A food plant sends its staff from a changing room into a clean packing room. Dust and lint on their work clothes end up in the product. The plant needs an air shower: a walk-through booth for one person, with a door at each end, that blows filtered air over the clothes and takes the loosened dust out of the air again.

People wear gloves and are in a hurry, so it must work without instruction. One door at a time may open, and neither while it blows. On an emergency stop or a power cut, both must open by hand. It is wiped down daily with neutral detergent or alcohol, and nothing may flake off into the clean room. The plant stocks one size of fine filter and changes it from inside the booth.

| Target | Limit |
|---|---|
| Yearly volume | 300 |
| Price, ex works | about €9,000 |
| Body, width x depth | at most 1800 x 1400 mm |
| Height with all fittings | at most 2400 mm |
| Door gear beyond the body, doors shut | at most 350 mm |
| Clear doorway, door fully open | at least 800 mm wide |
| Mass | at most 600 kg |
| Air speed at the outlets | at least 20 m/s |
| Blowing time | 10 s preset, adjustable |
| One passage, door to door | at most 30 s |
| Duty | 200 passages a day, 250 days a year |
| Force to open a door | at most 30 N |
| Shoulder against a side wall | 500 N, no lasting dent |
| Person on the floor | 1500 N |
| Fine filter | H14 (EN 1822), 610 x 610 x 69 mm |
| Supply | 380 V, 3 phases, neutral, earth, 50 Hz; 16 A inlet to IEC 60309 |
| Room | 5 to 40 °C |

The designer's answer:

## Thirty seconds, door to door

I allow 3 s to step in, 5 s for the door to shut, 1 s to confirm it, 10 s of blowing and 3 s to step out: 22 s. If air came from one side, the user would turn and be blown for another 10 s, which makes 32 s. So the booth blows from both sides.

The loads are a 500 N shoulder on the walls, 1500 N on the floor, fan pressure on the ducts, and a door flung open.

## What fits beside one person

| Choice | Taken | Alternative | Why it loses |
|---|---|---|---|
| Blowers | One at the foot of each side | On the roof | Upright, each stands 455 high with its mounts: 2100 + 455 = 2555 mm, over 2400. Laid flat, they leave under 50 mm for ducts and a cover |
| Fine filters | One a side | Two in a row | 2 x 610 plus 175 at each end = 1570 mm, over 1400 |
| Doors | Hinged, outward | Sliding | The rail for a 900 leaf reaches 1355 mm from the middle; 900 is allowed |
| Closer | Standard arm | Slide rail | It is less efficient, and opening force is already critical |
| Structure | Folded shell that carries itself | Frame with cladding | A second structure to weld, and more seams to clean |

Each side is a cabinet 325 wide. From the passage outward it holds a 15 recess, nozzles reaching 72 back when straight, a 25 gap, filter and gasket in 73, a pressure box 138.5 deep, and the outer sheet. Two cabinets and a 910 doorway make 1560. The left cabinet is the right one turned half round, so most sheets are made 600 times a year. That serves the price.

## Sixteen jets

Each side has eight swivel nozzles with 30 mm bores. At 23 m/s a side passes 8 x 707 mm² x 23 m/s = 0.13 m³/s. Through the filter's 570 x 570 opening that is 0.40 m/s, so one filter a side is enough.

The 260 mm wheel turns at 2800 rpm, with a rim speed of 38 m/s. A backward-curved wheel gives about 0.4 x 1.2 x 38² = 700 Pa. I estimate 30 Pa for the prefilter, 250 Pa for a spent fine filter and 350 Pa for the nozzles. That leaves 70 Pa for everything else, but the 116 x 70 outlet blows into the pressure box at 16 m/s, which can cost 0.6 x 16² = 154 Pa. So 23 m/s isn't shown with a spent filter. At 20 m/s all these losses come to about 625 Pa, which is tight: the fan curve must be measured before release, and the outlet widened if it falls short.

Air power is 0.13 x 700 = 91 W. At 40% efficiency the shaft needs about 230 W, and a 0.55 kW motor covers it. The motor has no fan of its own, as the return air cools it. The blower stands on rubber mounts.

The fine filter's gasket is squeezed from 6 to 4. Tubes 73 long on the studs stop the clamping bars there, so a fitter cannot overtighten it. Silicone fillets close the seams around the pressure box, because air leaking there would bypass the filter.

## Thin sheet against a shoulder

The shell is 1.5 mm stainless 304. Painted steel is cheaper, but paint can chip. Plain 2 mm sheet would weigh a third more, so I keep 1.5 mm and put hat ribs behind the large faces. The nozzle panel gets two ribs, 990 long, in the wall's 1000 high opening.

The floor has six channels under it. With the booth raised on its levelling feet, a channel spans about 910: 1500 x 910 / 4 = 341 N m. Acting with its strip of floor (about 6,900 mm³) it sees 50 MPa.

## Doors that shut themselves

The leaf is 900 x 2007 x 40, a welded tube frame with a window above and two skins below. EN 1154 size 2 ends at 850 mm leaves, so it needs a size 3 closer with 18 N m. A draught of 15 Pa takes 12 N m of that and the soft lip seals about 5, so the door should just seat; this is to be tested.

The price of this is felt at the handle. 18 N m over 0.86 m is 21 N, and closer losses raise the opening force to an estimated 30 to 38 N.

The door swings to 161°, where the closer's body meets the cabinet. A 3 mm channel backs the sheet there.

Electromagnets lock the doors. A motor bolt would need power or a spring to withdraw; a magnet lets go when its current stops. Three stop buttons, the electrics door's switch and both overload relays lie in series with the magnets and the blower contactor, so any break frees both doors.

## Pieces and how they are made

At 300 booths a year, laser and press brake need no dedicated tools.

| Pieces | Material | Process | What it asks of the shape |
|---|---|---|---|
| Shell, walls, decks | 304, 1.5 mm | Laser, brake, TIG | Inside radius 3; 9 mm holes for M6 where patterns cross bends |
| Door skins, partitions, ribs | 304, 1 mm | Laser, brake | Inside radius 2 |
| Foot, lifting and stop beams | 304, 3 mm | Laser, brake | Inside radius 4 |
| Return grilles | 304, 1.5 mm | Turret punch, brake | 125 equal slots |
| Door frames | 304 tube, 1.5 mm wall | Saw, drill, weld | Square-cut joints |
| Handles and roses | 304 | Bend; turn; polish | One bend radius |
| Blower casing, wheel, stool | DC01 steel, zinc plated | Laser, roll, brake; inlet ring spun | Open shapes that plate all over |
| Motor plate, outlet flange, hub | S235 steel, zinc plated | Laser; hub turned | Hub bore and seat in one chucking |
| Electrics mounting plate | Galvanised DX51D | Laser, brake | One bend |
| Control bezels | ABS | Injection moulding | 1.5° draft, 2.5 walls |
| Door seals | EPDM sponge | Extruded profile, cut | Constant section |

Zinc-plated steel is cheaper than stainless, and the blower parts made of it lie upstream of the fine filter.

I buy motors, filters, nozzles, closers, hinges, magnets, glass, switchgear, sensor and lamp.

## Building it up

1. Weld and bolt the base; weld, passivate and bolt on the cabinets; gun in the silicone.
2. Pass the blowers in through the return openings.
3. Fit the bench-wired electrics plate while the cabinets are open at the top, then the roof, cables and roof cover.
4. Clamp the filters; fit nozzle panels, grilles and service doors.
5. Hang the doors, fit the closers, then test leakage, jets, interlock and earth.

## Check against the brief

| Target | Verdict |
|---|---|
| Volume | Met by process choice: only the bezels need a mould, the inlet rings a spinning former and the rubber profiles extrusion dies |
| Price | Not costed. Turned cabinets, folded shell and plated blowers serve it |
| Body | Met: 1560 x 1250, or 1312 deep over the stop button and the main switch |
| Height | Met without the plug: 2143 over the mains inlet + 24 on raised feet = 2167. The 233 left must take plug and cable bend, to be checked with the plant's plug |
| Door gear | Met: 314 at the closer's elbow |
| Doorway | Met: 880 between the door stops, fully open; inside, 863 between the grilles' thumb screws |
| Mass | Met on estimate, 450 to 505 kg; to be weighed |
| Air speed | To be tested; 20 m/s needs about 625 of 700 Pa with a spent filter |
| Blowing time | To be tested with the controller's software; the keypad and a two-digit display are there to set it |
| Passage | To be tested; 22 s planned |
| Duty | Closers: 500,000 cycles by standard, ten years at 50,000 a year. The rest to be tested |
| Opening force | Missed: 30 to 38 N estimated |
| Shoulder | Missed on estimate, and to be tested: up to 190 MPa on the panel, but about 230, the yield point, on a single nozzle |
| Floor | Channels met by calculation, 50 MPa of 230; the sheet spans 100 between them, and its bending under a heel has to be worked out, then tested |
| Filter, supply | Met: seat and inlet to the given sizes; the filter comes out into the booth by a 770 x 1000 opening |
| Temperature | To be tested; motors should rise about 50 K |
| One door at a time, none while blowing | Each door has a magnet and a switch; the software that links them is still to be proved |
| Gloves, no instruction | 45 clear behind the handles; to be tried by gloved newcomers |
| Wiping, flaking | The shell is bare stainless; bezels, lamp and seals need a trial with alcohol |

Clear height is 1908 under the lock magnets' screws, and the floor is a 45 step, or 45 + 24 = 69 on fully raised feet. People in a hurry can hit their heads or trip there, so I accept neither.

Weak spots I accept:
- With a door at only 90°, its inner handle leaves 781, and 781 - 47 = 734 once the magnets sit on the door stops.
- The service doors pass the ceiling lamp by 3.
- The filter's tightness depends on hand-gunned silicone.

## Next changes

The model that follows doesn't have these yet. All five hold up its release.

1. Move the lock magnets and door switches to the door stops on the lock side. The magnets hang 47 low, so this gives 1908 + 47 = 1955 of clear height and leaves 880 - 47 = 833 of doorway.
2. Put a ramp before each door, adjustable from 45 to 69 to follow the feet. The leaves must then end above floor level, and their lower seals be worked out anew.
3. Make the nozzle panels of 2 mm sheet, about 3 kg more each, and work out the stress at a single nozzle again.
4. Buy closers that shut with 18 N m but open with at most 30 N x 0.86 m = 25.8 N m. That takes 70% efficiency, may cost more and leaves nothing for hinges or a draught, so the force must be measured on both hung doors.
5. Add a floor stop for each door. The closer is now its only end stop and relies on its backcheck, and people in a hurry push doors wide.

design.py (build123d, millimetres) builds the pieces and their assembly, and ends with product, the parts list, where each made piece names the folder of its shop programs. Its other words: bodies: what moves as one, the first standing still; joins: how the copies of a body hold; joints: a tree, each at 0 in the pose drawn; stops: copies that meet at the end of a range; loops: pins that close a linkage; followers: pushed along until they touch; order: each copy with the way it comes from, and how far; show: about six seconds of the product at work; carries: the load of its use; yearly: how many are made in a year; spec: the ratings, loads, sizes and flows of such a product; drives: what moves each axis; harnesses: wires and cables with their ends, holds and runs, cut to length; tolerances: datums, sizes and fits that matter, by piece. Part 1 of 6:

FILE: design.py
"""Stainless steel air shower for one person, blowing from both sides."""

from math import acos, atan2, ceil, copysign, cos, degrees, pi, radians, sin, sqrt, tan

from build123d import *


# ---------------------------------------------------------------- sizes
# The left cabinet and the exit door are the right cabinet and the entry door, turned half round.

# Shell
STAINLESS = "stainless steel 304"
WIDTH, DEPTH, HEIGHT = 1560, 1250, 2100
CAB_W, BASE_H, ROOF_H = 325, 45, 85
T, BEND_R = 1.5, 3  # sheet and inside bend radius
THIN, THIN_R = 1, 2  # the same for door skins, partitions, roof cover and stiffeners
HAT = (24, 15, 13)  # crown, height and brim of the stiffeners
SEAM = 0.2  # fit-up gap of welded corners
GROOVE, CAULK = T + BEND_R, 7  # silicone fills the groove beside a bend, and stands in the corners as a fillet
DOORWAY = WIDTH - 2 * CAB_W
CEILING = HEIGHT - ROOF_H
WALL_H = CEILING - BASE_H
FRONT = -DEPTH / 2
CAB_X = (WIDTH - CAB_W) / 2
CLEAR = {3: 3.4, 4: 4.5, 5: 5.5, 6: 6.6, 8: 9}
WIDE = {5: 6.5, 6: 9}  # clearance holes of patterns that cross bends and welds
CLINCH = {4: (5.4, 7.9, 2), 5: (6.4, 8.7, 2), 6: (8.7, 11, 4)}  # hole, body, height
PITCH = {3: 0.5, 4: 0.7, 5: 0.8, 6: 1, 8: 1.25, 12: 1.75}  # coarse threads
SHOULDER = {8: (6, 11, 13, 5.5)}  # ISO 7379: thread, its length, head and its height
POINT = tan(radians(31)) / 2  # length of a drill's point, in diameters

# Cabinet: x runs from its middle toward the outside
SIDE = CAB_W / 2
JAMB_D, FLANGE = 80, 30
PANEL_X = -SIDE + 15
GASKET_T, GASKET_SET, GASKET_W = 3, 2, 30
WALL_X = PANEL_X + T + GASKET_SET
ROOM_W, ROOM_X = SIDE - WALL_X - 2 * T, (SIDE + WALL_X) / 2
SHELL_BOLTS = [(x, y) for x in (WALL_X + 16, SIDE - 16) for y in (-490, -280, 280, 490)]
TIE_Y = (-380, -190, 190, 380)  # bolts between the three parts of base and roof
DECK_L, DECK_H, DIVIDER_Z, TOP_DECK_Z = 900, 18, 625, 1685
CHAMBER_H = TOP_DECK_Z - DIVIDER_Z
PARTITION_Y, TAB = 425, 20
BOX_W, SEAT_X = 700, 22.5  # pressure box
STIFFENER_L, SIDE_RIB_Z = 680, (-265, 0, 265)  # they keep the pressure box from bulging the side

# Base and roof
CHANNEL_W = 90
FLOOR_CHANNEL_Y = (-475, -285, -95, 95, 285, 475)
ANCHOR_Y, ANCHOR_HOLE, ACCESS_HOLE = 475, 12, 28  # for M10 floor anchors
BEAM, BEAM_T, BEAM_R, BEAM_HOLE = (308, 60, 30), 3, 4, 14  # channels across plinths and roof caps
WELD_NUT = (12, 10, 19)  # thread, height and flats, DIN 929
FOOT_X, FOOT_Y, FOOT_PAD, FOOT_L = 100, 575, (40, 12), 75
FEET = [(i * FOOT_X, j * FOOT_Y) for j in (-1, 1) for i in (-1, 1)]
LIFTING_POINTS = [(0, -280), (0, 280)]  # two M12 eye bolts lift a cabinet
ROOF_RIB_L, ROOF_RIB_Y = DOORWAY - 14, 200
CAP_LIP, TRAY_LIP = 48, 28
COVER_SCREWS = [(k * 210, s * (DEPTH / 2 - 16)) for s in (-1, 1) for k in range(-2, 3)]
WAY_Y, WAY_HOLE, BUSH_HOLE = 480, 25, 10  # cable ways through the roof
MAINS_INLET_AT, MAINS_INLET_HOLE, MAINS_FLANGE = (40, -480), 50, (75, 75, 6)  # IEC 60309 appliance inlet
MAINS_PINS, MAINS_INLET_L = (26.5, 5, -90), 30
MAINS_INLET_SCREWS = [(i * 30, j * 30) for i in (-1, 1) for j in (-1, 1)]
LAMP_L, LAMP_W, LAMP_PROUD, LAMP_SCREW_X = 600, 70, 7, 315
LAMP_H, LAMP_BOX, LAMP_INLET_X, C14 = 30, (60, 36, 26), -150, (17, 25.5, 17.5)  # the driver's box, with an IEC 60320 C14 inlet
C14_PINS = [(7, -2, 12), (0, 2, 15), (-7, -2, 12)]  # place and length of line, earth and neutral

# Panels of the inner wall, from bottom edge to top edge
PANEL_W, PANEL_R, PANEL_LAP, SCREW_INSET = 840, 3, 35, 17
SCREW_BAYS, GASKET_STOP = (5, 6), 15  # the nozzle panel's screws pull it onto washers that stick in the gasket's holes
GRILLE_Z = (50, 615)
NOZZLE_PANEL_Z, SERVICE_Z = (620, 1690), (1695, 2005)
WALL_Z = PANEL_X - WALL_X  # the wall's face, from a panel's face
RIB_X, RIB_L, PANEL_HAT = 135, 990, (30, 25, 13)  # the nozzle panel's ribs span the wall's opening
# With its screws out the nozzle panel hangs behind the heads of two pins; it is lifted off by two nozzles.
PIN_HEAD, PIN_NECK, PIN_COLLAR, PIN_NECK_Z, PIN_L, PIN_HOLE = 10, 6, 14, (1.5, 4.5), 7.5, 11
HANGING_PINS = [(s * 325, (NOZZLE_PANEL_Z[1] - NOZZLE_PANEL_Z[0]) / 2 - SCREW_INSET) for s in (-1, 1)]
PIN_LIFT = (PIN_HOLE - PIN_NECK) / 2 - SEAM

# Return grilles: pans over the prefilters. z runs from the wall's face into the passage
PREFILTER, PREFILTER_RIM, PREFILTER_GASKET_T, PREFILTER_SET = (760, 490, 15), 15, 6, 4
POCKET_X, POCKET_L, POCKET_PLAY, POCKET_FLARE = 298, 80, 1, (10, 20)  # the prefilter stands loose in two flared pockets
REST_L, REST_H = 100, 17  # two channels centre prefilter and grille, and the grille hangs on their upper ends
REST_X = (PREFILTER[0] / 2 + POCKET_PLAY, PANEL_W / 2 - T - POCKET_PLAY)
# Six thumb screws draw the grille onto its spacers, and its ribs then press the prefilter's gasket on the wall.
GRILLE_HAT, GRILLE_BAYS, GRILLE_SCREW_X, GRILLE_SPACER = (24, 10, 13), 5, 360, (14, 3)
GRILLE_BAY, GRILLE_DEPTH = (PREFILTER[0] - PREFILTER_RIM) / GRILLE_BAYS, PREFILTER_SET + PREFILTER[2] + GRILLE_HAT[1]
GRILLE_RIM = GRILLE_DEPTH + T - POCKET_PLAY
SLOT_L, SLOT_W, SLOT_PITCH, SLOT_COUNT = 78, 8, (GRILLE_BAY, 18), (GRILLE_BAYS, 25)

# Service doors over the nozzle panels: x runs from their middle away from the hinge, y is up, z points into the passage
SERVICE_RIB_Y = 85
SEAL_W, SEAL_H, SEAL_WALL, SEAL_LEAN, SEAL_SET = 9, 7, 1.2, 40, 5  # the V lip of all doors presses with about 2 N a metre
SERVICE_WALL_Z, SERVICE_SEAL = -T - SEAL_SET, (790, 260)  # the wall's face, and the seal's course on it
BUFFER, BUFFERS = (10, 5.5), [(410, s * 100) for s in (-1, 1)]  # the cam draws the door onto two rubber buffers
PIANO_L, PIANO_W, PIANO_T, PIANO_D, PIANO_PIN, PIANO_KNUCKLES = 300, 20, 1, 5, 3, 15  # continuous hinge
PIANO_X, PIANO_Z = -PANEL_W / 2 - 4, SERVICE_WALL_Z + PIANO_D / 2 + SEAM
PIANO_SCREWS = [(PIANO_X - 12, y) for y in (-120, -40, 40, 120)]
LATCH_X, LATCH_D, LATCH_FLATS, LATCH_L, LATCH_BORE, LATCH_SQUARE = 352, 22, 20, 18, 16, 8  # quarter-turn lock
CAM_L, CAM_W, CAM_T, CAM_CRANK, CAM_RAMP = 45, 19, 3, (17, 29), (7, 1.8)
INTERLOCK_AT, INTERLOCK_D, INTERLOCK_L, INTERLOCK_TRAVEL = (411, -60), 12, 35, 4
DOOR_EARTH_AT, DOOR_CLAMP_AT, DOOR_TIES = (-190, 10), (-335, 2), [(x, 44) for x in (-280, -190, -100)]

# Nozzles: z runs from the panel's face into the passage
NOZZLE_COLUMN, NOZZLE_ROW = 270, 190
NOZZLES = [(c * NOZZLE_COLUMN, r * NOZZLE_ROW) for r in (2, 1, 0, -1, -2) for c in ((0,) if r % 2 else (-1, 1))]
NOZZLE_T, SOCKET_D, SOCKET_FLOOR, SOCKET_DEPTH = 1, 140, 106, 26
BALL_R, JET_D, SPOUT_L, NOZZLE_TILT = 36, 30, 48, 20
BALL_RING, BALL_CORD, CUP_DEPTH = 64, 5, 36
COLLAR_D, COLLAR_PITCH, COLLAR_L, SOCKET_HOLE, NOZZLE_NUT = 125, 2, 14, 126, (137, 8)  # a back nut holds each nozzle
NOZZLE_GASKET_T, NOZZLE_GASKET_SET = 1, 0.8  # the flange's rim stops on the panel
BALL_Z = -SOCKET_DEPTH - CUP_DEPTH / 2

# Filters
HEPA, HEPA_T, HEPA_RIM = 610, 69, 20  # trade size 610 x 610 x 69
HEPA_GASKET_T, HEPA_GASKET_SET = 6, 4
HEPA_Z = (DIVIDER_Z + TOP_DECK_Z) / 2
BAR_X = SEAT_X - HEPA_GASKET_SET - HEPA_T
STUD_Y, STUD_Z, STUD_L = 325, 295, 90
FILTER_STUDS = [(i * STUD_Y, j * STUD_Z) for i in (-1, 1) for j in (-1, 1)]
FIXING_BAR, FIXING_BAR_L = (30, 15), 2 * (STUD_Y + 18)
SPACER_D, SPACER_WALL = 16, 3  # tubes on the studs stop the fixing bars when the gasket is squeezed by a third
GUIDE_L, SEAT_BEAM_L, GUIDE_H, GUIDE_PLAY = 560, 690, 50, 0.5  # four angles, welded round a jig, guide the filter and keep its seat flat under the gasket

# Blower: z runs along the shaft from the motor cheek's inner face, y is up
BLOWER_AT = (42.5, -20, 280)
SCROLL_W, CHEEK_T, CHEEK_RIM, MOTOR_PLATE_T = 70, 2, 8, 3
SCROLL = (215, 195, 175, 155)  # the volute's reach at outlet side, bottom, far side and top
SCROLL_RADII = (203, 183, 163, 143, 12)  # its four arcs and the tongue
KNEE_X, TONGUE_RUN, TONGUE_ANGLE, OUTLET_Y = 37, 75, 35, 215
TONGUE = (KNEE_X + TONGUE_RUN * cos(radians(TONGUE_ANGLE)), SCROLL[3] - TONGUE_RUN * sin(radians(TONGUE_ANGLE)))
OUTLET_L, OUTLET_X, OUTLET_THREAD = 116, 157, 5
OUTLET_FLANGE = (OUTLET_L + 46, SCROLL_W + 24, OUTLET_THREAD)
OUTLET_SCREWS = [(s * (OUTLET_L / 2 + 13), y) for s in (-1, 1) for y in (-20, 20)]
DUCT_Z = BLOWER_AT[2] + OUTLET_Y + OUTLET_FLANGE[2]
DUCT_L, DUCT_FLANGE_T = DIVIDER_Z - T - DUCT_Z, 2
MOUNT_D, MOUNT_H, MOUNT_STUD, MOUNT_X, MOUNT_Y = 25, 30, 18, 100, 225  # rubber mounts
SKID_X, SKID_RIM, SKID_H = 5, 20, 26
MOUNTS = [(i * MOUNT_X, j * MOUNT_Y) for i in (-1, 1) for j in (-1, 1)]
SKID_Z = BASE_H + MOUNT_H + CHEEK_T
IMPELLER_D, EYE_D, DISC_Z, DISC_T = 260, 140, 8, 2
BLADES, BLADE_W, BLADE_R, BLADE_CENTRE, BLADE_ARC = 10, 40, 165, 107, (17, 51)  # backward curved
HUB_D, HUB_FLANGE_T, RIVET_CIRCLE = 28, 4, (48, 6, 30)
PLATE_CIRCLE, INLET_HOLE, INLET_RING_D, INLET_RING_T = (288, 6, 30), 172, 200, 1
THROAT_D, INLET_REACH = EYE_D - 6, SCROLL_W + CHEEK_T - (DISC_Z + DISC_T + BLADE_W) + 2
GUARD_SLOT, GUARD_PITCH, GUARD_ROWS = 8, 10.5, range(-7, 8)
SPIGOT_D, MOTOR_CIRCLE, SHAFT_D, SHAFT_L, KEY, KEY_L = 70, (85, 4, 45), 14, 30, 5, 20  # IEC 71 B14
MOTOR_L, MOTOR_Z, MOTOR_CABLE = 175, -CHEEK_T - MOTOR_PLATE_T, 7  # IEC 71 without fan and cowl (IC418)
MOTOR_RPM = 2800
MOTOR_BOX, MOTOR_BOX_H, MOTOR_BOX_WALL, MOTOR_BOX_DEPTH, MOTOR_BOX_AT = 72, 44, 3, 28, (0, 100, -65)  # terminal box, from its rim
MOTOR_STUD_X, MOTOR_STUD_Y, MOTOR_STAR_Y, MOTOR_EARTH_Y, MOTOR_BOARD_Z = (-14, 0, 14), -11, -25, 28, -21  # its M4 studs
MOTOR_ENTRY, GLAND_THREAD, GLAND_NUT, GLAND_L = (39, 15, -14), (16, 6, 1.5), (20, 4), 22  # an entry M16 x 1.5 at each side
MOTOR_H, MOTOR_FOOT_T, MOTOR_FOOT_X, MOTOR_FOOT_Z = 71, 8, 56, (-135, -45)  # IEC 71 feet
STOOL, STOOL_L = (150, BLOWER_AT[2] - MOTOR_H - SKID_Z, 30), 120  # crown, height and brim
STOOL_AT = (BLOWER_AT[0] + MOTOR_Z + sum(MOTOR_FOOT_Z) / 2 - SKID_X, BLOWER_AT[1])
STOOL_BOLTS = [(i * 40, j * 92) for i in (-1, 1) for j in (-1, 1)]
MOTOR_BOLTS = [(z - sum(MOTOR_FOOT_Z) / 2, s * MOTOR_FOOT_X) for z in MOTOR_FOOT_Z for s in (-1, 1)]
HUB_L, HUB_SEAT, HUB_RIM, KEYWAY_DEPTH, RIVET_HOLE = SHAFT_L + 0.5, DISC_Z - MOTOR_Z, RIVET_CIRCLE[0] + 16, 2.3, 4.1
HUB_NOSE, HUB_RELIEF = 16.5, 1.5  # only the nose bears on the shaft's shoulder; the hub runs clear of the end shield

# Doors: y runs from the leaf's middle toward the passage
DOOR_W, DOOR_T, DOOR_Z = 900, 40, (5, CEILING - 3)
DOOR_Y = FRONT + DOOR_T / 2
STILE_W, TUBE_R = 70, 2.5
STILE_X, RAIL_L = (DOOR_W - STILE_W) / 2, DOOR_W - 2 * STILE_W
BOTTOM_RAIL, MIDDLE_RAIL, TOP_RAIL = (DOOR_Z[0], 85), (945, 1065), (DOOR_Z[1] - 90, DOOR_Z[1])
SKIN_Z, WINDOW_Z = (BOTTOM_RAIL[1], MIDDLE_RAIL[0]), (MIDDLE_RAIL[1], TOP_RAIL[0])
WINDOW_H = WINDOW_Z[1] - WINDOW_Z[0]
SKIN_RECESS = 2
DOOR_RIB_X, DOOR_RIB_L = 125, 840  # between the skins
# The pane laps the frame all round on the passage side, where four screwed beads hold it.
GLASS_T, STRIP_T, STRIP_SET, STRIP_W, STRIP_ROOT = 5, 12, 11, 15, 3
GLAZED = (RAIL_L + 2 * STRIP_W, WINDOW_H + 2 * STRIP_W)
PANE = (GLAZED[0] - 2 * STRIP_ROOT, GLAZED[1] - 2 * STRIP_ROOT, 3)
BEAD_W, BEAD_SCREW_X, BEAD_SCREW_Z, BEAD_PILOT = 33.5, 27, (-330, -110, 110, 330), 2.3  # from the opening's edge, and along it
UPRIGHT_BEAD_L, CROSS_BEAD_L = GLAZED[1], RAIL_L - 2 * SEAM
HINGE_AT = (DOORWAY / 2, FRONT - 7)
HINGE_Z, HINGE_L, KNUCKLE_D, HINGE_PIN_D, LEAF_T = (220, 1615, 1835), 125, 14, 8, 2
DOOR_GAP = (DOORWAY - DOOR_W) / 2
LEAF_SCREWS, HINGE_THREAD = (-48, -16, 16, 48), 5
HINGE_SCREW_Z = [z + dz for z in HINGE_Z for dz in LEAF_SCREWS]
BACKING_T, BACKING_W, BACKING_L, HINGE_STRIP_W, HINGE_STRIP_Z = 5, 40, 265, 20, (120, 2005)
HINGE_HOLE, TUBE_HOLE = 7.5, 5  # in front of the tapped bars, and for M4 screws and the drain
HANDLE_X, HANDLE_Z, HANDLE_D, HANDLE_REACH, HANDLE_R = (-405, -130), 1005, 22, 56, 26
ROSE_D, ROSE_RIM, ROSE_H = 48, 7, 13
ROSE_SOCKET, ROSE_FLOOR, ROSE_VENT, INNER_ROSE_T = HANDLE_D + 0.2, 2, 4, 5.5
ROSE_SCREW, ROSE_THREAD, ROSE_THREAD_L = 17.5, 4, 5.6
HANDLE_SLEEVE, HANDLE_HOLE = 8, 8.2  # sleeves through the door keep the screws from crushing its tubes
STOP_W, STOP_D = 15, 30
STOP_FACE = FRONT + DOOR_T + SEAL_SET
STOP_Y, HEAD_STOP_L = STOP_FACE + STOP_D / 2, DOORWAY - 2 * STOP_W - 1
SEAL_X, SEAL_Z = DOOR_W / 2 - 4, (30, DOOR_Z[1] - 1)
CROSS_SEAL_L = 2 * SEAL_X - SEAL_W
LOCK_X, LOCK, LOCK_SCREW, LOCK_COIL, ARMATURE = -290, (170, 24, 41), 50, (140, 24, 6), (130, 12, 33)
# The armature rocks on a rubber washer, so that it lies flat on the magnet; two loose pins keep it level.
ARMATURE_PAD, ARMATURE_LIFT, ARMATURE_SCREW = (24, 8.4, 3), 2.5, (8, 10)
GUIDE_PIN, GUIDE_PIN_X, GUIDE_PIN_DEPTH = (4, 16), 45, 8
LOCK_Y, LOCK_Z = FRONT + DOOR_T + ARMATURE_LIFT + ARMATURE[1] + LOCK[1] / 2, CEILING - STOP_W - LOCK[2] / 2
LOCK_SCREWS, LOCK_THREAD = [(LOCK_X + s * LOCK_SCREW, LOCK_Y) for s in (-1, 1)], 6
LOCK_BRACKET = (140, 80, 75)  # leads the magnet's pull from the head stop into the door header
SWITCH_X, SWITCH, SWITCH_SCREW, TARGET_T, TARGET_THREAD = -150, (50, 16, 16), 18, 8, 4
SWITCH_Z = CEILING - STOP_W - SWITCH[2] / 2
LOCK_PLATE_T, LOCK_PLATE_W, LOCK_PLATE_Z = 6, 50, DOOR_Z[1] - 30
ARMATURE_THREAD, GUIDE_HOLE = SHOULDER[ARMATURE_SCREW[0]][0], GUIDE_PIN[0] + 1
GUIDE_PINS = [(LOCK_X + s * GUIDE_PIN_X, LOCK_Z) for s in (-1, 1)]
TARGET_SCREWS = [(SWITCH_X + s * SWITCH_SCREW, SWITCH_Z) for s in (-1, 1)]
HEAD_SCREW_X, HEAD_TAP, SWITCH_TAP = (-60, 170, 400), (5, 10, 11.5), (4, 7, 9)  # thread, its depth and the drill's

# Overhead closer, EN 1154 size 3 (leaves to 950 and 60 kg), with its arms: its origin lies on the door's face, behind the spindle
CLOSER_X, CLOSER_D, CLOSER_H, NOSE_D, NOSE_ANGLE = (-85, 65), 68, 38, 10, 30
CLOSER_AT = (230, FRONT, DOOR_Z[1] - 5 - CLOSER_H / 2)
EAR_L, EAR_T, EAR_R, CLOSER_THREAD = 22, 10, 6, 5
CLOSER_SCREWS = [(x, z) for x in (CLOSER_X[0] - 12, CLOSER_X[1] + 12) for z in (-10, 10)]
SPINDLE_Y, SPINDLE_D, SQUARE, ARM_SCREW, ARM_SCREW_DEPTH = -44, 11, 8, 5, 12
GLAND_FLATS, GLAND_HEX, GLAND_D, GLAND_H, CAP_D, CAP_H, CAP_R = 22, 6.5, 16, 16, 26, 23, 7
END_PLUG, NEEDLE_D, NEEDLES = (34, 1.5), 10, [(-19, -7), (-19, 7)]  # two screws set the closing and the latching speed
BACKCHECK_AT = (-19, 0)  # a third, in the far end, sets the oil cushion that brakes a flung door from 70 degrees on
ARM_L, ARM_T, ARM_RISE, FOREARM_L = 260, 6, 37, 282
SPINDLE_TOP, ARM_SQUARE = ARM_RISE + ARM_T - 0.2, SQUARE + 0.05
SLEEVE, SLEEVE_L, SLEEVE_TAIL, ROD_L, EYE_T, PIVOT_WASHER = 14, 150, 10, 160, 9, 1.6
PIVOT_D, PIVOT_HEAD, PIVOT_PLAY, ROD_D, ROD_DEPTH = 8, (12, 2.5), 0.1, 8, 24
SHOE_X, SHOE_REACH, SHOE_W, SHOE_H, SHOE_T, SHOE_SCREWS = 190, 22, 54, 28, 3, [(-19, 19), (19, 19)]
ARM_Z = CLOSER_AT[2] + ARM_RISE
FOREARM_Z = ARM_Z + ARM_T + PIVOT_WASHER + SLEEVE / 2
SHOE_Z = FOREARM_Z - EYE_T / 2 - PIVOT_WASHER
SPINDLE, PIVOT = Vector(CLOSER_AT[0], FRONT + SPINDLE_Y), Vector(SHOE_X, FRONT - SHOE_REACH)
SPAN = PIVOT - SPINDLE
ARM_ANGLE = degrees(atan2(SPAN.Y, SPAN.X) + acos((ARM_L**2 + SPAN.length**2 - FOREARM_L**2) / (2 * ARM_L * SPAN.length)))
ELBOW = SPINDLE + Vector(ARM_L, 0).rotate(Axis.Z, ARM_ANGLE)
FOREARM_ANGLE = degrees(atan2(ELBOW.Y - PIVOT.Y, ELBOW.X - PIVOT.X))
NOSE = Vector(HINGE_AT) - Vector(CLOSER_AT[0] + CLOSER_X[1], FRONT - CLOSER_D)
DOOR_SWING = round(270 - degrees(atan2(NOSE.Y, NOSE.X) + acos((FRONT - HINGE_AT[1]) / NOSE.length)), 1)  # the closer meets the cabinet
SERVICE_SWING = round(degrees(acos((STOP_FACE + STOP_D - PIANO_X - PIANO_Z) / (PANEL_W / 2 - PIANO_X))), 1)  # a service door meets the head stop
STOP_BEAM, STOP_BEAM_Z = (50, 30), 1985  # backs the end panel where the closer meets it
STOP_BEAM_X = (T + BACKING_T - SIDE, SIDE - FLANGE)  # from the jamb strip to the side panel's flange

# Control panel: x to the right and y up from its middle, z out of the wall
BEZEL_AT, BEZEL, BEZEL_R, BEZEL_EDGE = (-625, FRONT, 1725), (176, 100, 12), 4, 2
BEZEL_WALL, BEZEL_ROOT, DRAFT, POST_D, POST_HOLE = 2.5, 0.8, 1.5, 5.8, 2.35
BEZEL_CUTOUT, BEZEL_SCREWS = (100, 84), [(i * 80, j * 42) for i in (-1, 1) for j in (-1, 1)]
STOP_AT, DISPLAY_AT, KEYPAD_AT, LEDS_AT = (-42, -3), (-3, 3), (49, -2), [(33, 33), (59, 33)]
STOP_POSTS = [(STOP_AT[0] + x, STOP_AT[1] + y) for x, y in ((-19, 0), (7, -18), (7, 18))]  # they take a blow on the button to the wall
DISPLAY, KEYPAD = (36, 26, 10), (48, 26, 0.6)
BOARD_T, BOARD_R, BOARD_HOLE = 1.6, 2, 3.2
DISPLAY_BOARD, DISPLAY_BOARD_X, DISPLAY_BOARD_TOP, DISPLAY_PORT = (96, 78), 23, 1.5, (10, -32)
KEYPAD_TAIL = (KEYPAD_AT[0], KEYPAD_AT[1] - 8)
DISPLAY_SCREWS = [(i * 42, j * 24) for i in (-1, 1) for j in (-1, 1)]
BUTTON_D, BUTTON_L, BUTTON_THREAD_L, BUTTON_HOLE, BUTTON_TRAVEL = 22, 42, 16, 22.5, 4
SENSOR_Y, SENSOR_D, SENSOR_L = -90, 30, 30  # in the ceiling, over the standing place
SENSOR_PROUD = 4  # a flat lens, so that the service doors swing clear under it
GAUGE_D, GAUGE_L, GAUGE_PORTS, GAUGE_PORT_L = 66, 40, (-15, 15), 12
POST_Y, BUTTON_Z, BUTTON_PITCH, GAUGE_Z = 485, 1300, 60, 1780
# The buttons in the passage and on the clean side sit in plates that unscrew from the front, and come out on their cables.
PASSAGE_PLATE, EXIT_PLATE, STATION_LAP, STATION_BAY = (90, 90), (120, 216), 24, 96
ISOLATOR_Z, ISOLATOR, ISOLATOR_PLATE, ISOLATOR_PITCH, ISOLATOR_ENTRY_Z = 1780, 60, 96, 10, -48
ISOLATOR_SCREWS = [(i * 40, j * 40) for i in (-1, 1) for j in (-1, 1)]
TAPPINGS = [(90, 300), (-40, 300)]  # gauge ports before and behind the right HEPA filter

# What holds the cables
ENTRY_D, ENTRY_L, ENTRY_PITCH = 4, 8, 8  # wire entries of screw terminals, and their spacing in a button's back
TIE_BASE, TIE_SADDLE, TIE_SLOT = (25, 2), (12, 6, 6), (6, 2.5)  # tie mounts, and the slot for a tie of 3.6
CLAMP_W, CLAMP_WALL, CLAMP_TAB, DOOR_LOOM = 12, 2.5, (14, 1.6), 10  # rubber-lined clamps DIN 3016, and the loom in its wrap
MOTOR_RUN_Y, MOTOR_TIE_Z, MOTOR_CLAMP_AT = 570, (1880, 1550, 1200, 850, 540), (400, 410)  # down the rear shafts
CROSS_RUN_Z, CROSS_TIE_Y, STATION_RUN_Y, STATION_TIE_Z = 1920, range(-390, 391, 130), 480, (1840, 1550, 1260)  # on the right side panel
RISER_TIE_Z, SUPPLY_TIE_Z, CAP_TIE_X = 1880, 1895, -40  # on the left wall, over the isolator and under the roof caps
DECK_RUN_X, DECK_TIE_Y = -80, (0, -160, -320)  # to the interlock switch
LAMP_RUN_X, SENSOR_RUN_X, EXIT_RUN_X = -385, -10, 420  # where cables cross the ceiling's ribs
ROOF_TIES = {  # on the roof tray: the angle of each row's cables, and its places
    "front way": (0, [(-375, -WAY_Y), (385, -WAY_Y)]), "rear way": (0, [(-375, WAY_Y)]), "lamp": (90, [(LAMP_RUN_X, 330), (LAMP_RUN_X, 70)]),
    "sensor": (90, [(SENSOR_RUN_X, y) for y in (-300, -390)]), "exit door": (90, [(EXIT_RUN_X, y) for y in (-420, -330, -70, 70, 330, 450)]),
    "exit switch": (0, [(320, 510)])}
STATION_TIE_AT = (-21, -BUTTON_PITCH / 2)  # behind the exit station's plate
BRACKET_W, BRACKET_FOOT, TIE_ARM, LOOP_ARM = 30, 24, 62, 85
BRACKET_SCREWS = [(s * 8, -16) for s in (-1, 1)]
LOOP_BRACKET_AT, LOOP_STUD_Z = (240, 1990), 60  # over the opening; the loop to the electrics door hangs from it

# Mounting plate in the left cabinet: x toward the exit and y up from its middle, z toward the passage
GEAR_X, GEAR_Z, GEAR_L, GEAR_H, GEAR_FOOT = 40, 1810, 860, 260, 35
GEAR_STUDS = [(GEAR_X - 20, y) for y in (-320, 0, 320)]
EARTH_AT = (-40, -400)
LUG_T, LUG_L, LUG_BARREL = 1, 15, 5  # ring cable lug
EARTH_WASHER = (10, 5.3, 0.6)
DIN_W, DIN_H, DIN_L, DIN_X, DIN_SCREWS = 35, 7.5, 460, 120, (-210, 0, 210)  # EN 60715 rail
BREAKER_X, FUSE_X, CONTACTOR_X, OVERLOAD_X, SUPPLY_X, RELAY_X = 255, 205, 165, (112, 62), 5, -40
MAINS_X, SIGNAL_X, TERMINAL = 315, -75, (6, 48, 40, 1, 1)
END_CLAMP, END_CLAMP_X = (6, 44, 28), (SIGNAL_X - 30, SIGNAL_X + 18, MAINS_X - 18, MAINS_X + 30)
TRUNK, TRUNK_WALL, TRUNK_Y, TRUNK_SLOT, TRUNK_PITCH = (720, 25, 60), 1.5, 88, 8, 20  # slotted wiring ducts
TRUNK_SCREWS, TRUNK_CATCH, TRUNK_SILL = (-310, 10, 310), 4, 10
CROSSING_X, CROSSING_L, CROSSING_SCREWS = -130, 146, (-50, 50)  # an upright duct joins the two
LANES = LOW, MID, HIGH = 18, 32, 46  # bundles lie so far over the plate, in the ducts and on the tie brackets
BRACKET_X, BRACKET_DROP, LOOM_TIE_Y = 410, 7, 123  # a tie bracket stands before each duct's mouth, under its middle
BRACKETS = [(i * BRACKET_X, j * TRUNK_Y - BRACKET_DROP) for i in (-1, 1) for j in (1, -1)]
TAPE_W, TAPE_T = 19, 1  # foam tape under the roof ducts, which lets them grow with heat
RAIL_UNITS = {  # width, height, depth, poles, and clamps at each end of a pole
    "Mains terminal": TERMINAL, "Earth terminal": TERMINAL, "Signal terminal": TERMINAL, "Main breaker": (72, 85, 68, 4, 1),
    "Control breaker": (18, 85, 68, 2, 2), "Contactor": (45, 78, 88, 4, 2), "Overload relay": (45, 90, 78, 4, 1), "Power supply": (53, 90, 55, 2, 2),
    "Lamp relay": (16, 76, 60, 2, 1)}
CONTROLLER, CONTROLLER_X, STANDOFF_L = (190, 110), -255, 10
CONTROLLER_SCREWS = [(i * 89, j * 49) for i in (-1, 0, 1) for j in (-1, 1)]
TOP, BOTTOM = 1, -1
PORT_Y = 42  # plug-in terminals along the controller's edges
PORTS = {  # place along the edge, edge and poles
    "entry switch": (-52, TOP, 2), "exit switch": (-34, TOP, 2), "release": (-16, TOP, 2),
    "pilot": (16, TOP, 2), "entry lock": (34, TOP, 2), "exit lock": (52, TOP, 2), "lamp relay": (70, TOP, 2),
    "sensor": (-74, BOTTOM, 3), "outer panel": (-50, BOTTOM, 8), "inner panel": (-22, BOTTOM, 8),
    "supply": (28, BOTTOM, 3), "contactor": (52, BOTTOM, 2), "buzzer": (70, BOTTOM, 2)}

# ---------------------------------------------------------------- features
X, Y, Z = Vector(1, 0, 0), Vector(0, 1, 0), Vector(0, 0, 1)
STANDING = (Align.CENTER, Align.CENTER, Align.MIN)
CUT = Mode.SUBTRACT


def middle(span):
    return (span[0] + span[1]) / 2


def length(span):
    return span[1] - span[0]


def about(size, centre=0):
    return (centre - size / 2, centre + size / 2)


def circle_of(d, count, start=0):
    return [(d / 2 * cos(radians(start + k * 360 / count)), d / 2 * sin(radians(start + k * 360 / count))) for k in range(count)]


def facing(origin, z, x=None):
    """A place whose z axis points along z."""
    return Location(Plane(origin, x_dir=x or (Y if abs(z.X) > 0.5 else X), z_dir=z))


def block(x, y, z, mode=Mode.ADD):
    with Locations((middle(x), middle(y), middle(z))):
        Box(length(x), length(y), length(z), mode=mode)


def boss(points, way, d, height, mode=Mode.ADD):
    with Locations(*[facing(p, way) for p in points]):
        Cylinder(d / 2, height, align=STANDING, mode=mode)


def drill(points, way, d, depth):
    boss(points, way, d, depth, CUT)


def turned(*profile, mode=Mode.ADD):
    """Revolves (radius, z) points about z."""
    with BuildSketch(Plane.XZ) as section:
        Polygon(*profile, align=None)
    revolve(section.sketch, Axis.Z, mode=mode)


def bored(points, way, *steps):
    """Stepped holes of (diameter, depth), widest first. Each step ends in its drill's cone."""
    section = [(0, 0), (steps[0][0] / 2, 0)]
    for (d, depth), (below, _) in zip(steps, [*steps[1:], (0, 0)]):
        section += [(d / 2, depth), (below / 2, depth + (d - below) * POINT)]
    with BuildPart(mode=Mode.PRIVATE) as hole:
        turned(*section)
    with Locations(*[facing(p, way) for p in points]):
        add(hole.part, mode=CUT)


def tapped(points, way, d, depth, drilled):
    """Blind threads, with the tap drill's hole below them."""
    drill(points, way, d, depth)
    bored(points, way, (d - PITCH[d], drilled))


def plate(width, height, corner=0, window=None, holes=(), d=0):
    """A rectangular outline, with a window in its middle and holes of diameter d."""
    with BuildSketch() as outline:
        RectangleRounded(width, height, corner) if corner else Rectangle(width, height)
        if window:
            RectangleRounded(*window, mode=CUT)
        if holes:
            with Locations(*holes):
                Circle(d / 2, mode=CUT)
    return outline.sketch


def disc(outside, bore=0, holes=(), d=0):
    with BuildSketch() as outline:
        Circle(outside / 2)
        if bore:
            Circle(bore / 2, mode=CUT)
        if holes:
            with Locations(*holes):
                Circle(d / 2, mode=CUT)
    return outline.sketch


def hexagon(flats, bore=0):
    with BuildSketch() as outline:
        RegularPolygon(flats / 2, 6, major_radius=False)
        if bore:
            Circle(bore / 2, mode=CUT)
    return outline.sketch


def box_tube(width, height, wall=T, corner=TUBE_R):
    return plate(width, height, corner, (width - 2 * wall, height - 2 * wall, corner - wall))


def folded(*line, t=T, radii=None):
    """The section of a bent sheet. One face runs along the line, and the metal lies to its left."""
    face = [Vector(p) for p in line]
    lefts = [Z.cross(b - a).normalized() for a, b in zip(face, face[1:])]
    mitres = [lefts[0], *((m + n) / (1 + m.dot(n)) for m, n in zip(lefts, lefts[1:])), lefts[-1]]
    back = [p + m * t for p, m in zip(face, mitres)]
    with BuildSketch() as section:
        Polygon(*face, *back[::-1], align=None)
        for k, radius in enumerate(radii or [BEND_R] * (len(line) - 2), 1):
            inner, outer = (back[k], face[k]) if lefts[k - 1].cross(lefts[k]).Z > 0 else (face[k], back[k])
            for corner, r in ((inner, radius), (outer, radius + t)):
                fillet(section.vertices().sort_by_distance(corner)[0], r)
    return section.sketch


def hat(crown, height, brim, t=THIN, r=THIN_R):
    """A hat section with its brims on y = 0."""
    side = [(crown / 2 + brim, t), (crown / 2, t), (crown / 2, height)]
    return folded(*side, *[(-x, y) for x, y in side[::-1]], t=t, radii=[r] * 4)


def channel(width, height, t=T, r=BEND_R):
    """A U section with its back on y = 0."""
    return folded((-width / 2, height), (-width / 2, 0), (width / 2, 0), (width / 2, height), t=t, radii=(r, r))


def groove():
    """The section between a bend and the two planes that it touches, x = 0 and y = 0."""
    with BuildSketch() as section:
        Rectangle(GROOVE, GROOVE, align=Align.MIN)
        with Locations((GROOVE, GROOVE)):
            Circle(GROOVE, mode=CUT)
    return section.sketch


def caulk():
    """The section of a fillet of sealant in the corner between x = 0 and y = 0."""
    with BuildSketch() as section:
        Polygon((0, 0), (CAULK, 0), (0, CAULK), align=None)
    return section.sketch


def pan(width, depth, height, lip=0, t=T, r=BEND_R):
    """A folded pan with closed corners, its floor on z = 0. The lips turn inward from the two walls along y."""
    def across(size, lip):
        line = [(-size / 2, height), (-size / 2, 0), (size / 2, 0), (size / 2, height)]
        line = [(lip - size / 2, height), *line, (size / 2 - lip, height)] if lip else line
        return folded(*line, t=t, radii=[r] * (len(line) - 2))

    bend = r + t
    with BuildPart() as part:
        extrude(Plane.YZ * across(depth, 0), width / 2 - bend, both=True)
        extrude(Plane.XZ * across(width, lip), depth / 2 - bend, both=True)
        for s in (-1, 1):
            block(about(t, s * (width - t) / 2), about(depth - 2 * (t + SEAM)), (bend, height - bend if lip else height))
            block(about(width), about(t, s * (depth - t) / 2), (bend, height))
    return part.part


# ---------------------------------------------------------------- base and roof
def make_plinth():
    with BuildPart() as part:
        add(facing((0, 0, BASE_H), -Z) * pan(CAB_W, DEPTH, BASE_H))
        drill([(x, y, BASE_H) for x, y in SHELL_BOLTS], -Z, CLINCH[6][0], T)
        drill([(SKID_X + x, y, BASE_H) for x, y in MOUNTS], -Z, CLINCH[6][0], T)
        drill([(-SIDE, y, BASE_H / 2) for y in TIE_Y], X, CLINCH[6][0], T)
        drill([(0, s * ANCHOR_Y, BASE_H) for s in (-1, 1)], -Z, ACCESS_HOLE, T)
        drill([(x, y, BASE_H) for x, y in FEET], -Z, BEAM_HOLE, T)
    return part.part


def make_floor_pan():
    """It ends behind the doors, which seal on its end faces."""
    with BuildPart() as part:
        add(facing((0, 0, BASE_H), -Z) * pan(DOORWAY, -2 * STOP_FACE, BASE_H))
        drill([(-DOORWAY / 2, y, BASE_H / 2) for y in TIE_Y], X, WIDE[6], DOORWAY)
    return part.part


def base_channel():
    return Plane.YZ * channel(CHANNEL_W, BASE_H - T)


def make_plinth_channel():
    with BuildPart() as part:
        extrude(base_channel(), SIDE - T - BEND_R, both=True)
        drill([(0, 0, 0)], Z, ANCHOR_HOLE, T)
    return part.part


def make_floor_channel():
    with BuildPart() as part:
        extrude(base_channel(), DOORWAY / 2 - T - BEND_R, both=True)
    return part.part


def beam(*nuts):
    size, width, height = BEAM
    with BuildPart() as part:
        extrude(Plane.YZ * channel(width, height, BEAM_T, BEAM_R), size / 2, both=True)
        drill([(x, 0, 0) for x in nuts], Z, BEAM_HOLE, BEAM_T)
    return part.part


def make_foot_beam():
    return beam(-FOOT_X, FOOT_X)


def make_lifting_beam():
    return beam(0)


def stiffener(size, section=HAT):
    with BuildPart() as part:
        extrude(Plane.YZ * hat(*section), size / 2, both=True)
    return part.part


def make_wall_rib():
    return stiffener(STIFFENER_L)


def make_roof_rib():
    return stiffener(ROOF_RIB_L)


def make_right_roof_cap():
    with BuildPart() as part:
        add(facing((0, 0, ROOF_H), -Z) * pan(CAB_W, DEPTH, ROOF_H, CAP_LIP))
        drill([(x, y, 0) for x, y in SHELL_BOLTS], Z, CLINCH[6][0], T)
        drill([(-SIDE, y, ROOF_H / 2) for y in TIE_Y], X, CLINCH[6][0], T)
        drill([(-SIDE, s * WAY_Y, ROOF_H / 2) for s in (-1, 1)], X, WAY_HOLE + 10, T)
        drill([(x, y, ROOF_H) for x, y in LIFTING_POINTS], -Z, BEAM_HOLE, T)
    return part.part


def make_left_roof_cap():
    with BuildPart() as part:
        add(make_right_roof_cap())
        x, y = MAINS_INLET_AT
        drill([(x, y, ROOF_H)], -Z, MAINS_INLET_HOLE, T)
        drill([(x + dx, y + dy, ROOF_H) for dx, dy in MAINS_INLET_SCREWS], -Z, CLINCH[4][0], T)
    return part.part


def make_roof_tray():
    """Its floor is the ceiling of the passage, and its ends are the door headers."""
    with BuildPart() as part:
        add(Rot(0, 0, 90) * pan(DEPTH, DOORWAY, ROOF_H, TRAY_LIP))
        extrude(plate(LAMP_L + 2, LAMP_W + 2, 3), T, mode=CUT)
        drill([(0, SENSOR_Y, 0)], Z, SENSOR_D + 0.5, T)
        drill([(x, y, ROOF_H) for x, y in COVER_SCREWS], -Z, CLINCH[5][0], T)
        drill([(-DOORWAY / 2, y, ROOF_H / 2) for y in TIE_Y], X, WIDE[6], DOORWAY)
        for s in (-1, 1):
            drill([(-DOORWAY / 2, s * WAY_Y, ROOF_H / 2)], X, WAY_HOLE, DOORWAY)
            drill([(s * LAMP_SCREW_X, 0, 0)], Z, CLINCH[4][0], T)
            drill([(s * x, s * STOP_Y, 0) for x in HEAD_SCREW_X], Z, WIDE[HEAD_TAP[0]], T)
            drill([(s * x, s * y, 0) for x, y in LOCK_SCREWS], Z, WIDE[LOCK_THREAD], T)
            drill([(s * x, s * STOP_Y, 0) for x in (LOCK_X, SWITCH_X)], Z, BUSH_HOLE, T)
            drill([(s * (SHOE_X + x), s * FRONT, SHOE_Z + z - CEILING) for x, z in SHOE_SCREWS], Y * s, CLINCH[5][0], T)
    return part.part


def make_lock_bracket():
    """Its cheeks butt on the header, on y = 0; its floor stays clear of the tray's bend."""
    width, depth, height = LOCK_BRACKET
    setback, header = BEND_R + 2, FRONT + T
    with BuildPart() as part:
        extrude(Plane.XZ.offset(-depth) * channel(width, height, BEAM_T, BEAM_R), depth - setback)
        for s in (-1, 1):
            block(about(BEAM_T, s * (width - BEAM_T) / 2), (0, setback), (BEAM_T + BEAM_R, height))
        drill([(x - LOCK_X, y - header, 0) for x, y in LOCK_SCREWS], Z, CLINCH[LOCK_THREAD][0], BEAM_T)
        drill([(0, STOP_Y - header, 0)], Z, 2 * BUSH_HOLE, BEAM_T)
    return part.part


def make_roof_cover():
    with BuildPart() as part:
        extrude(plate(DOORWAY + 10, DEPTH - 2 * (T + BEND_R), 3, holes=COVER_SCREWS, d=WIDE[5]), THIN)
    return part.part


# ---------------------------------------------------------------- cabinets
def panel_screws(span):
    """Screws of a wall panel, about its middle."""
    x, y = PANEL_W / 2 - SCREW_INSET, length(span) / 2 - SCREW_INSET
    if span == GRILLE_Z:
        return [(i * GRILLE_SCREW_X, j * y) for i in (-1, 0, 1) for j in (-1, 1)]
    across, upward = SCREW_BAYS
    rim = [(x * (2 * k / across - 1), s * y) for k in range(across + 1) for s in (-1, 1)]
    return rim + [(s * x, y * (2 * k / upward - 1)) for s in (-1, 1) for k in range(1, upward)]


def prefilter_window():
    return [size - 2 * PREFILTER_RIM for size in PREFILTER[:2]]


def station_screws(size):
    x, y = ((side - STATION_LAP) / 2 for side in size)
    bays = round(2 * y / STATION_BAY)
    return [(s * x, y * (2 * k / bays - 1)) for s in (-1, 1) for k in range(bays + 1)]


def station_window(size):
    return (*[side - 2 * STATION_LAP for side in size], 6)


def station_openings(place, size):
    """For buttons and clinch nuts, in the sheet behind a station's plate."""
    extrude(place * plate(*station_window(size)), -T, mode=CUT)
    for at in station_screws(size):
        extrude(place * Pos(*at) * disc(CLINCH[5][0]), -T, mode=CUT)

def make_side_panel():
    with BuildPart() as part:
        add(facing((SIDE, 0, WALL_H / 2), -X) * pan(DEPTH - 2 * T, WALL_H, FLANGE))
        drill([(x, y, 0) for x, y in SHELL_BOLTS if x > 0], Z, WIDE[6], WALL_H)
    return part.part


def inner_wall(*devices):
    """Each device is given by its y, z and hole."""
    with BuildPart() as part:
        add(facing((WALL_X, 0, WALL_H / 2), X) * pan(DEPTH - 2 * JAMB_D, WALL_H, FLANGE))
        drill([(x, y, 0) for x, y in SHELL_BOLTS if x < 0], Z, WIDE[6], WALL_H)
        for span, screws, d in (*[(span, panel_screws(span), 5) for span in (GRILLE_Z, NOZZLE_PANEL_Z)], (SERVICE_Z, PIANO_SCREWS, 4)):
            z = middle(span) - BASE_H
            opening = prefilter_window() if span == GRILLE_Z else (PANEL_W - 2 * PANEL_LAP, length(span) - 2 * PANEL_LAP)
            extrude(facing((WALL_X, 0, z), X) * plate(*opening, 6), T, mode=CUT)
            drill([(WALL_X, -x, z + y) for x, y in screws], X, CLINCH[d][0], T)
        drill([(WALL_X, x, middle(NOZZLE_PANEL_Z) - BASE_H + y) for x, y in HANGING_PINS], X, PIN_NECK + SEAM, T)
        for y, z, d in devices:
            drill([(WALL_X, y, z - BASE_H)], X, d, T)
    return part.part


def make_left_inner_wall():
    return inner_wall((-INTERLOCK_AT[0], middle(SERVICE_Z) + INTERLOCK_AT[1], INTERLOCK_D + 0.5), (-MOTOR_CLAMP_AT[0], MOTOR_CLAMP_AT[1], 5))


def make_right_inner_wall():
    with BuildPart() as part:
        add(inner_wall((*MOTOR_CLAMP_AT, 5)))
        station_openings(facing((WALL_X, POST_Y, BUTTON_Z - BASE_H), -X), PASSAGE_PLATE)
    return part.part


def end_panel(end):
    """A cabinet's face beside a door, folded round into the jamb. The face lies on y = 0 and looks along end."""
    line = [(WALL_X + FLANGE, -end * JAMB_D), (-SIDE, -end * JAMB_D), (-SIDE, 0), (SIDE - T, 0)]
    return folded(*line[::-end])


def make_hinge_end_panel():
    with BuildPart() as part:
        extrude(end_panel(-1), WALL_H)
        drill([(-SIDE, DOOR_T / 2, z - BASE_H) for z in HINGE_SCREW_Z], X, HINGE_HOLE, T)
    return part.part


def make_supply_end_panel():
    z = ISOLATOR_Z - BASE_H
    with BuildPart() as part:
        add(make_hinge_end_panel())
        extrude(facing((0, 0, z), Y) * plate(ISOLATOR + 2, ISOLATOR + 2, 4), T, mode=CUT)
        drill([(x, 0, z + dz) for x, dz in ISOLATOR_SCREWS], Y, CLINCH[4][0], T)
    return part.part


def bezel_openings(place):
    """For display board, button and screws, in the sheet behind a bezel."""
    extrude(place * Pos(DISPLAY_BOARD_X, 0) * plate(*BEZEL_CUTOUT, 3), -T, mode=CUT)
    for points, d in (([STOP_AT], BUTTON_D + 2), (BEZEL_SCREWS, CLEAR[3])):
        for at in points:
            extrude(place * Pos(*at) * disc(d), -T, mode=CUT)


def make_control_end_panel():
    with BuildPart() as part:
        extrude(end_panel(1), WALL_H)
        bezel_openings(facing((-BEZEL_AT[0] - CAB_X, 0, BEZEL_AT[2] - BASE_H), Y, -X))
    return part.part


def make_exit_end_panel():
    with BuildPart() as part:
        extrude(end_panel(1), WALL_H)
        station_openings(facing((0, 0, BUTTON_Z - BASE_H), Y), EXIT_PLATE)
        drill([(0, 0, GAUGE_Z - BASE_H)], -Y, GAUGE_D + 1, T)
    return part.part


def make_stop_beam():
    with BuildPart() as part:
        extrude(Plane.YZ * channel(*STOP_BEAM, BEAM_T, BEAM_R), length(STOP_BEAM_X) / 2, both=True)
    return part.part


def make_divider_deck():
    """Parts the suction chamber from the pressure box and the clean chamber above."""
    with BuildPart() as part:
        add(facing((ROOM_X, 0, 0), -Z) * pan(ROOM_W, DECK_L, DECK_H))
        x, y = BLOWER_AT[0] + SCROLL_W / 2, BLOWER_AT[1] + OUTLET_X
        extrude(Pos(x, y) * plate(SCROLL_W, OUTLET_L, 2), -T, mode=CUT)
        drill([(x + dx, y + dy, 0) for dy, dx in OUTLET_SCREWS], -Z, CLINCH[5][0], T)
    return part.part


def top_deck(holes, d):
    with BuildPart() as part:
        add(Pos(ROOM_X, 0) * pan(ROOM_W, DECK_L, DECK_H))
        drill([(x, y, 0) for x, y in holes], Z, d, T)
    return part.part


def make_left_top_deck():
    return top_deck([*GEAR_STUDS, EARTH_AT], 5)


def make_right_top_deck():
    return top_deck(TAPPINGS, CLINCH[5][0])


def make_partition():
    with BuildPart() as part:
        extrude(channel(ROOM_W, TAB, THIN, THIN_R), CHAMBER_H)
    return part.part


def make_pressure_box():
    """A hat section on the side panel. Its face, on x = 0, seats a 610 x 610 HEPA filter."""
    back, y = SIDE - 2 * T - SEAT_X, BOX_W / 2
    with BuildPart() as part:
        extrude(folded((back, y + TAB), (back, y), (0, y), (0, -y), (back, -y), (back, -y - TAB)), CHAMBER_H / 2, both=True)
        extrude(Plane.YZ * plate(HEPA - 2 * HEPA_RIM, HEPA - 2 * HEPA_RIM, 6), T, mode=CUT)
        drill([(0, y, z) for y, z in FILTER_STUDS], X, 8.2, T)
    return part.part


def seat_angle(size):
    """An angle on the seat; the filter's edge lies on y = 0."""
    with BuildPart() as part:
        extrude(Plane.YZ * folded((-TAB, 0), (0, 0), (0, GUIDE_H)), size / 2, both=True)
    return part.part


def make_filter_guide():
    return seat_angle(GUIDE_L)


def make_seat_beam():
    return seat_angle(SEAT_BEAM_L)


def make_fixing_bar():
    with BuildPart() as part:
        extrude(Plane.YZ * channel(*FIXING_BAR, r=T), FIXING_BAR_L / 2, both=True)
        drill([(s * STUD_Y, 0, 0) for s in (-1, 1)], Z, 10, T)
    return part.part


def make_filter_spacer():
    with BuildPart() as part:
        extrude(disc(SPACER_D, SPACER_D - 2 * SPACER_WALL), SEAT_X - BAR_X)
    return part.part


def make_door_stop():
    with BuildPart() as part:
        extrude(box_tube(STOP_W, STOP_D), WALL_H)
    return part.part


def make_head_stop():
    with BuildPart() as part:
        Box(HEAD_STOP_L, STOP_D, STOP_W)
        tapped([(x, 0, STOP_W / 2) for x in HEAD_SCREW_X], -Z, *HEAD_TAP)
        tapped([(x, 0, -STOP_W / 2) for x, _ in TARGET_SCREWS], Z, *SWITCH_TAP)
        drill([(x, y - STOP_Y, -STOP_W / 2) for x, y in LOCK_SCREWS], Z, WIDE[LOCK_THREAD], STOP_W)
        drill([(x, 0, -STOP_W / 2) for x in (LOCK_X, SWITCH_X)], Z, BUSH_HOLE + 2, STOP_W)
    return part.part


# ---------------------------------------------------------------- sealant
def make_plenum_sealant():
    """Closes every seam of the pressure box from inside, so that no air passes the HEPA filter by, and those of the clean chamber."""
    near, far, seat, cheek_y, z = WALL_X + T, SIDE - T, SEAT_X + T, BOX_W / 2 - T, CHAMBER_H / 2

    def corners(u, v):
        return [Pos(u[i], v[j]) * Rot(0, 0, 90 * k) for k, (i, j) in enumerate(((0, 0), (1, 0), (1, 1), (0, 1)))]

    with BuildPart() as part:
        for x, y in ((near, PARTITION_Y), (seat, cheek_y)):
            for corner in corners((x, far), (-z, z)):
                extrude(Plane.XZ * corner * caulk(), y, both=True)
            for corner in corners((-y, y), (-z, z)):
                extrude(Plane.YZ.offset(x) * corner * caulk(), far - x)
        for corner in corners((near, far), about(2 * PARTITION_Y)) + corners((seat, far), about(2 * cheek_y))[1:3]:
            extrude(corner * caulk(), z, both=True)
        for x, level, turn in ((near, -z, -90), (far, -z, 180), (far, z, 90), (near, z, 0)):
            extrude(Plane.XZ * Pos(x, level) * Rot(0, 0, turn) * groove(), PARTITION_Y, both=True)
        for y, turn in ((-cheek_y, 180), (cheek_y, 90)):
            extrude(Pos(far, y) * Rot(0, 0, turn) * groove(), z, both=True)
        add(Pos(SEAT_X, 0) * make_pressure_box(), mode=CUT)
    return part.part


def joint_sealant(beside):
    """Round a cabinet that stands on z = 0, and along the floor pan or roof tray of the length beside. Plugs close the corner reliefs."""
    inside, wall = DEPTH - 2 * T, DEPTH - 2 * JAMB_D
    for x, turn, size in ((SIDE, 90, inside), (SIDE, 180, inside), (WALL_X, 0, wall), (-SIDE, -90, inside), (-SIDE, 180, beside)):
        extrude(Plane.XZ * Pos(x, 0) * Rot(0, 0, turn) * groove(), size / 2, both=True)
    with BuildPart(mode=Mode.PRIVATE) as end:
        extrude(Plane.YZ.offset(T - SIDE) * Pos(FRONT + T, 0) * caulk(), CAB_W - T - FLANGE)
        extrude(Plane.XZ.offset(wall / 2 + T) * Pos(T - SIDE, 0) * caulk(), JAMB_D - 2 * T)
        extrude(Pos(0, FRONT + JAMB_D / 2) * plate(CAB_W - 2 * T, JAMB_D - 2 * T, BEND_R), CAULK, mode=Mode.INTERSECT)
        extrude(Plane.YZ.offset(-SIDE) * Pos(-wall / 2, 0) * caulk(), SIDE + WALL_X)
        for x, y in ((SIDE - GROOVE, FRONT + T), (WALL_X, -wall / 2)):
            block((x, x + GROOVE), (y, y + GROOVE), (0, GROOVE))
        mirror(about=Plane.XZ)
    add(end.part)


def make_base_sealant():
    """It fills the slits between the end panels and the plinth's bends."""
    with BuildPart() as part:
        joint_sealant(-2 * STOP_FACE)
        for y, turn in ((FRONT, -90), (-FRONT, 180)):
            extrude(Plane.YZ * Pos(y, 0) * Rot(0, 0, turn) * groove(), SIDE, both=True)
    return part.part


def make_roof_sealant():
    """It backs the butt seams between the end panels and the roof cap."""
    with BuildPart() as part:
        joint_sealant(DEPTH - 2 * GROOVE)
        for y in (FRONT + T, -FRONT - GROOVE):
            block(about(CAB_W), (y, y + BEND_R), (-GROOVE, 0))
    return part.part


# ---------------------------------------------------------------- wall panels
def make_service_door():
    with BuildPart() as part:
        extrude(plate(PANEL_W, length(SERVICE_Z), PANEL_R), -T)
        with BuildSketch(Pos(LATCH_X, 0)):  # its flats keep the lock from turning
            Circle(BUTTON_HOLE / 2)
            Rectangle(BUTTON_HOLE + 1, LATCH_FLATS + 0.3, mode=Mode.INTERSECT)
        extrude(amount=-T, mode=CUT)
    return part.part


def make_electrics_door():
    """The left service door, which carries the inner control panel."""
    with BuildPart() as part:
        add(make_service_door())
        bezel_openings(Location())
        drill([(*DOOR_EARTH_AT, 0), (*DOOR_CLAMP_AT, 0)], -Z, 5, T)
    return part.part
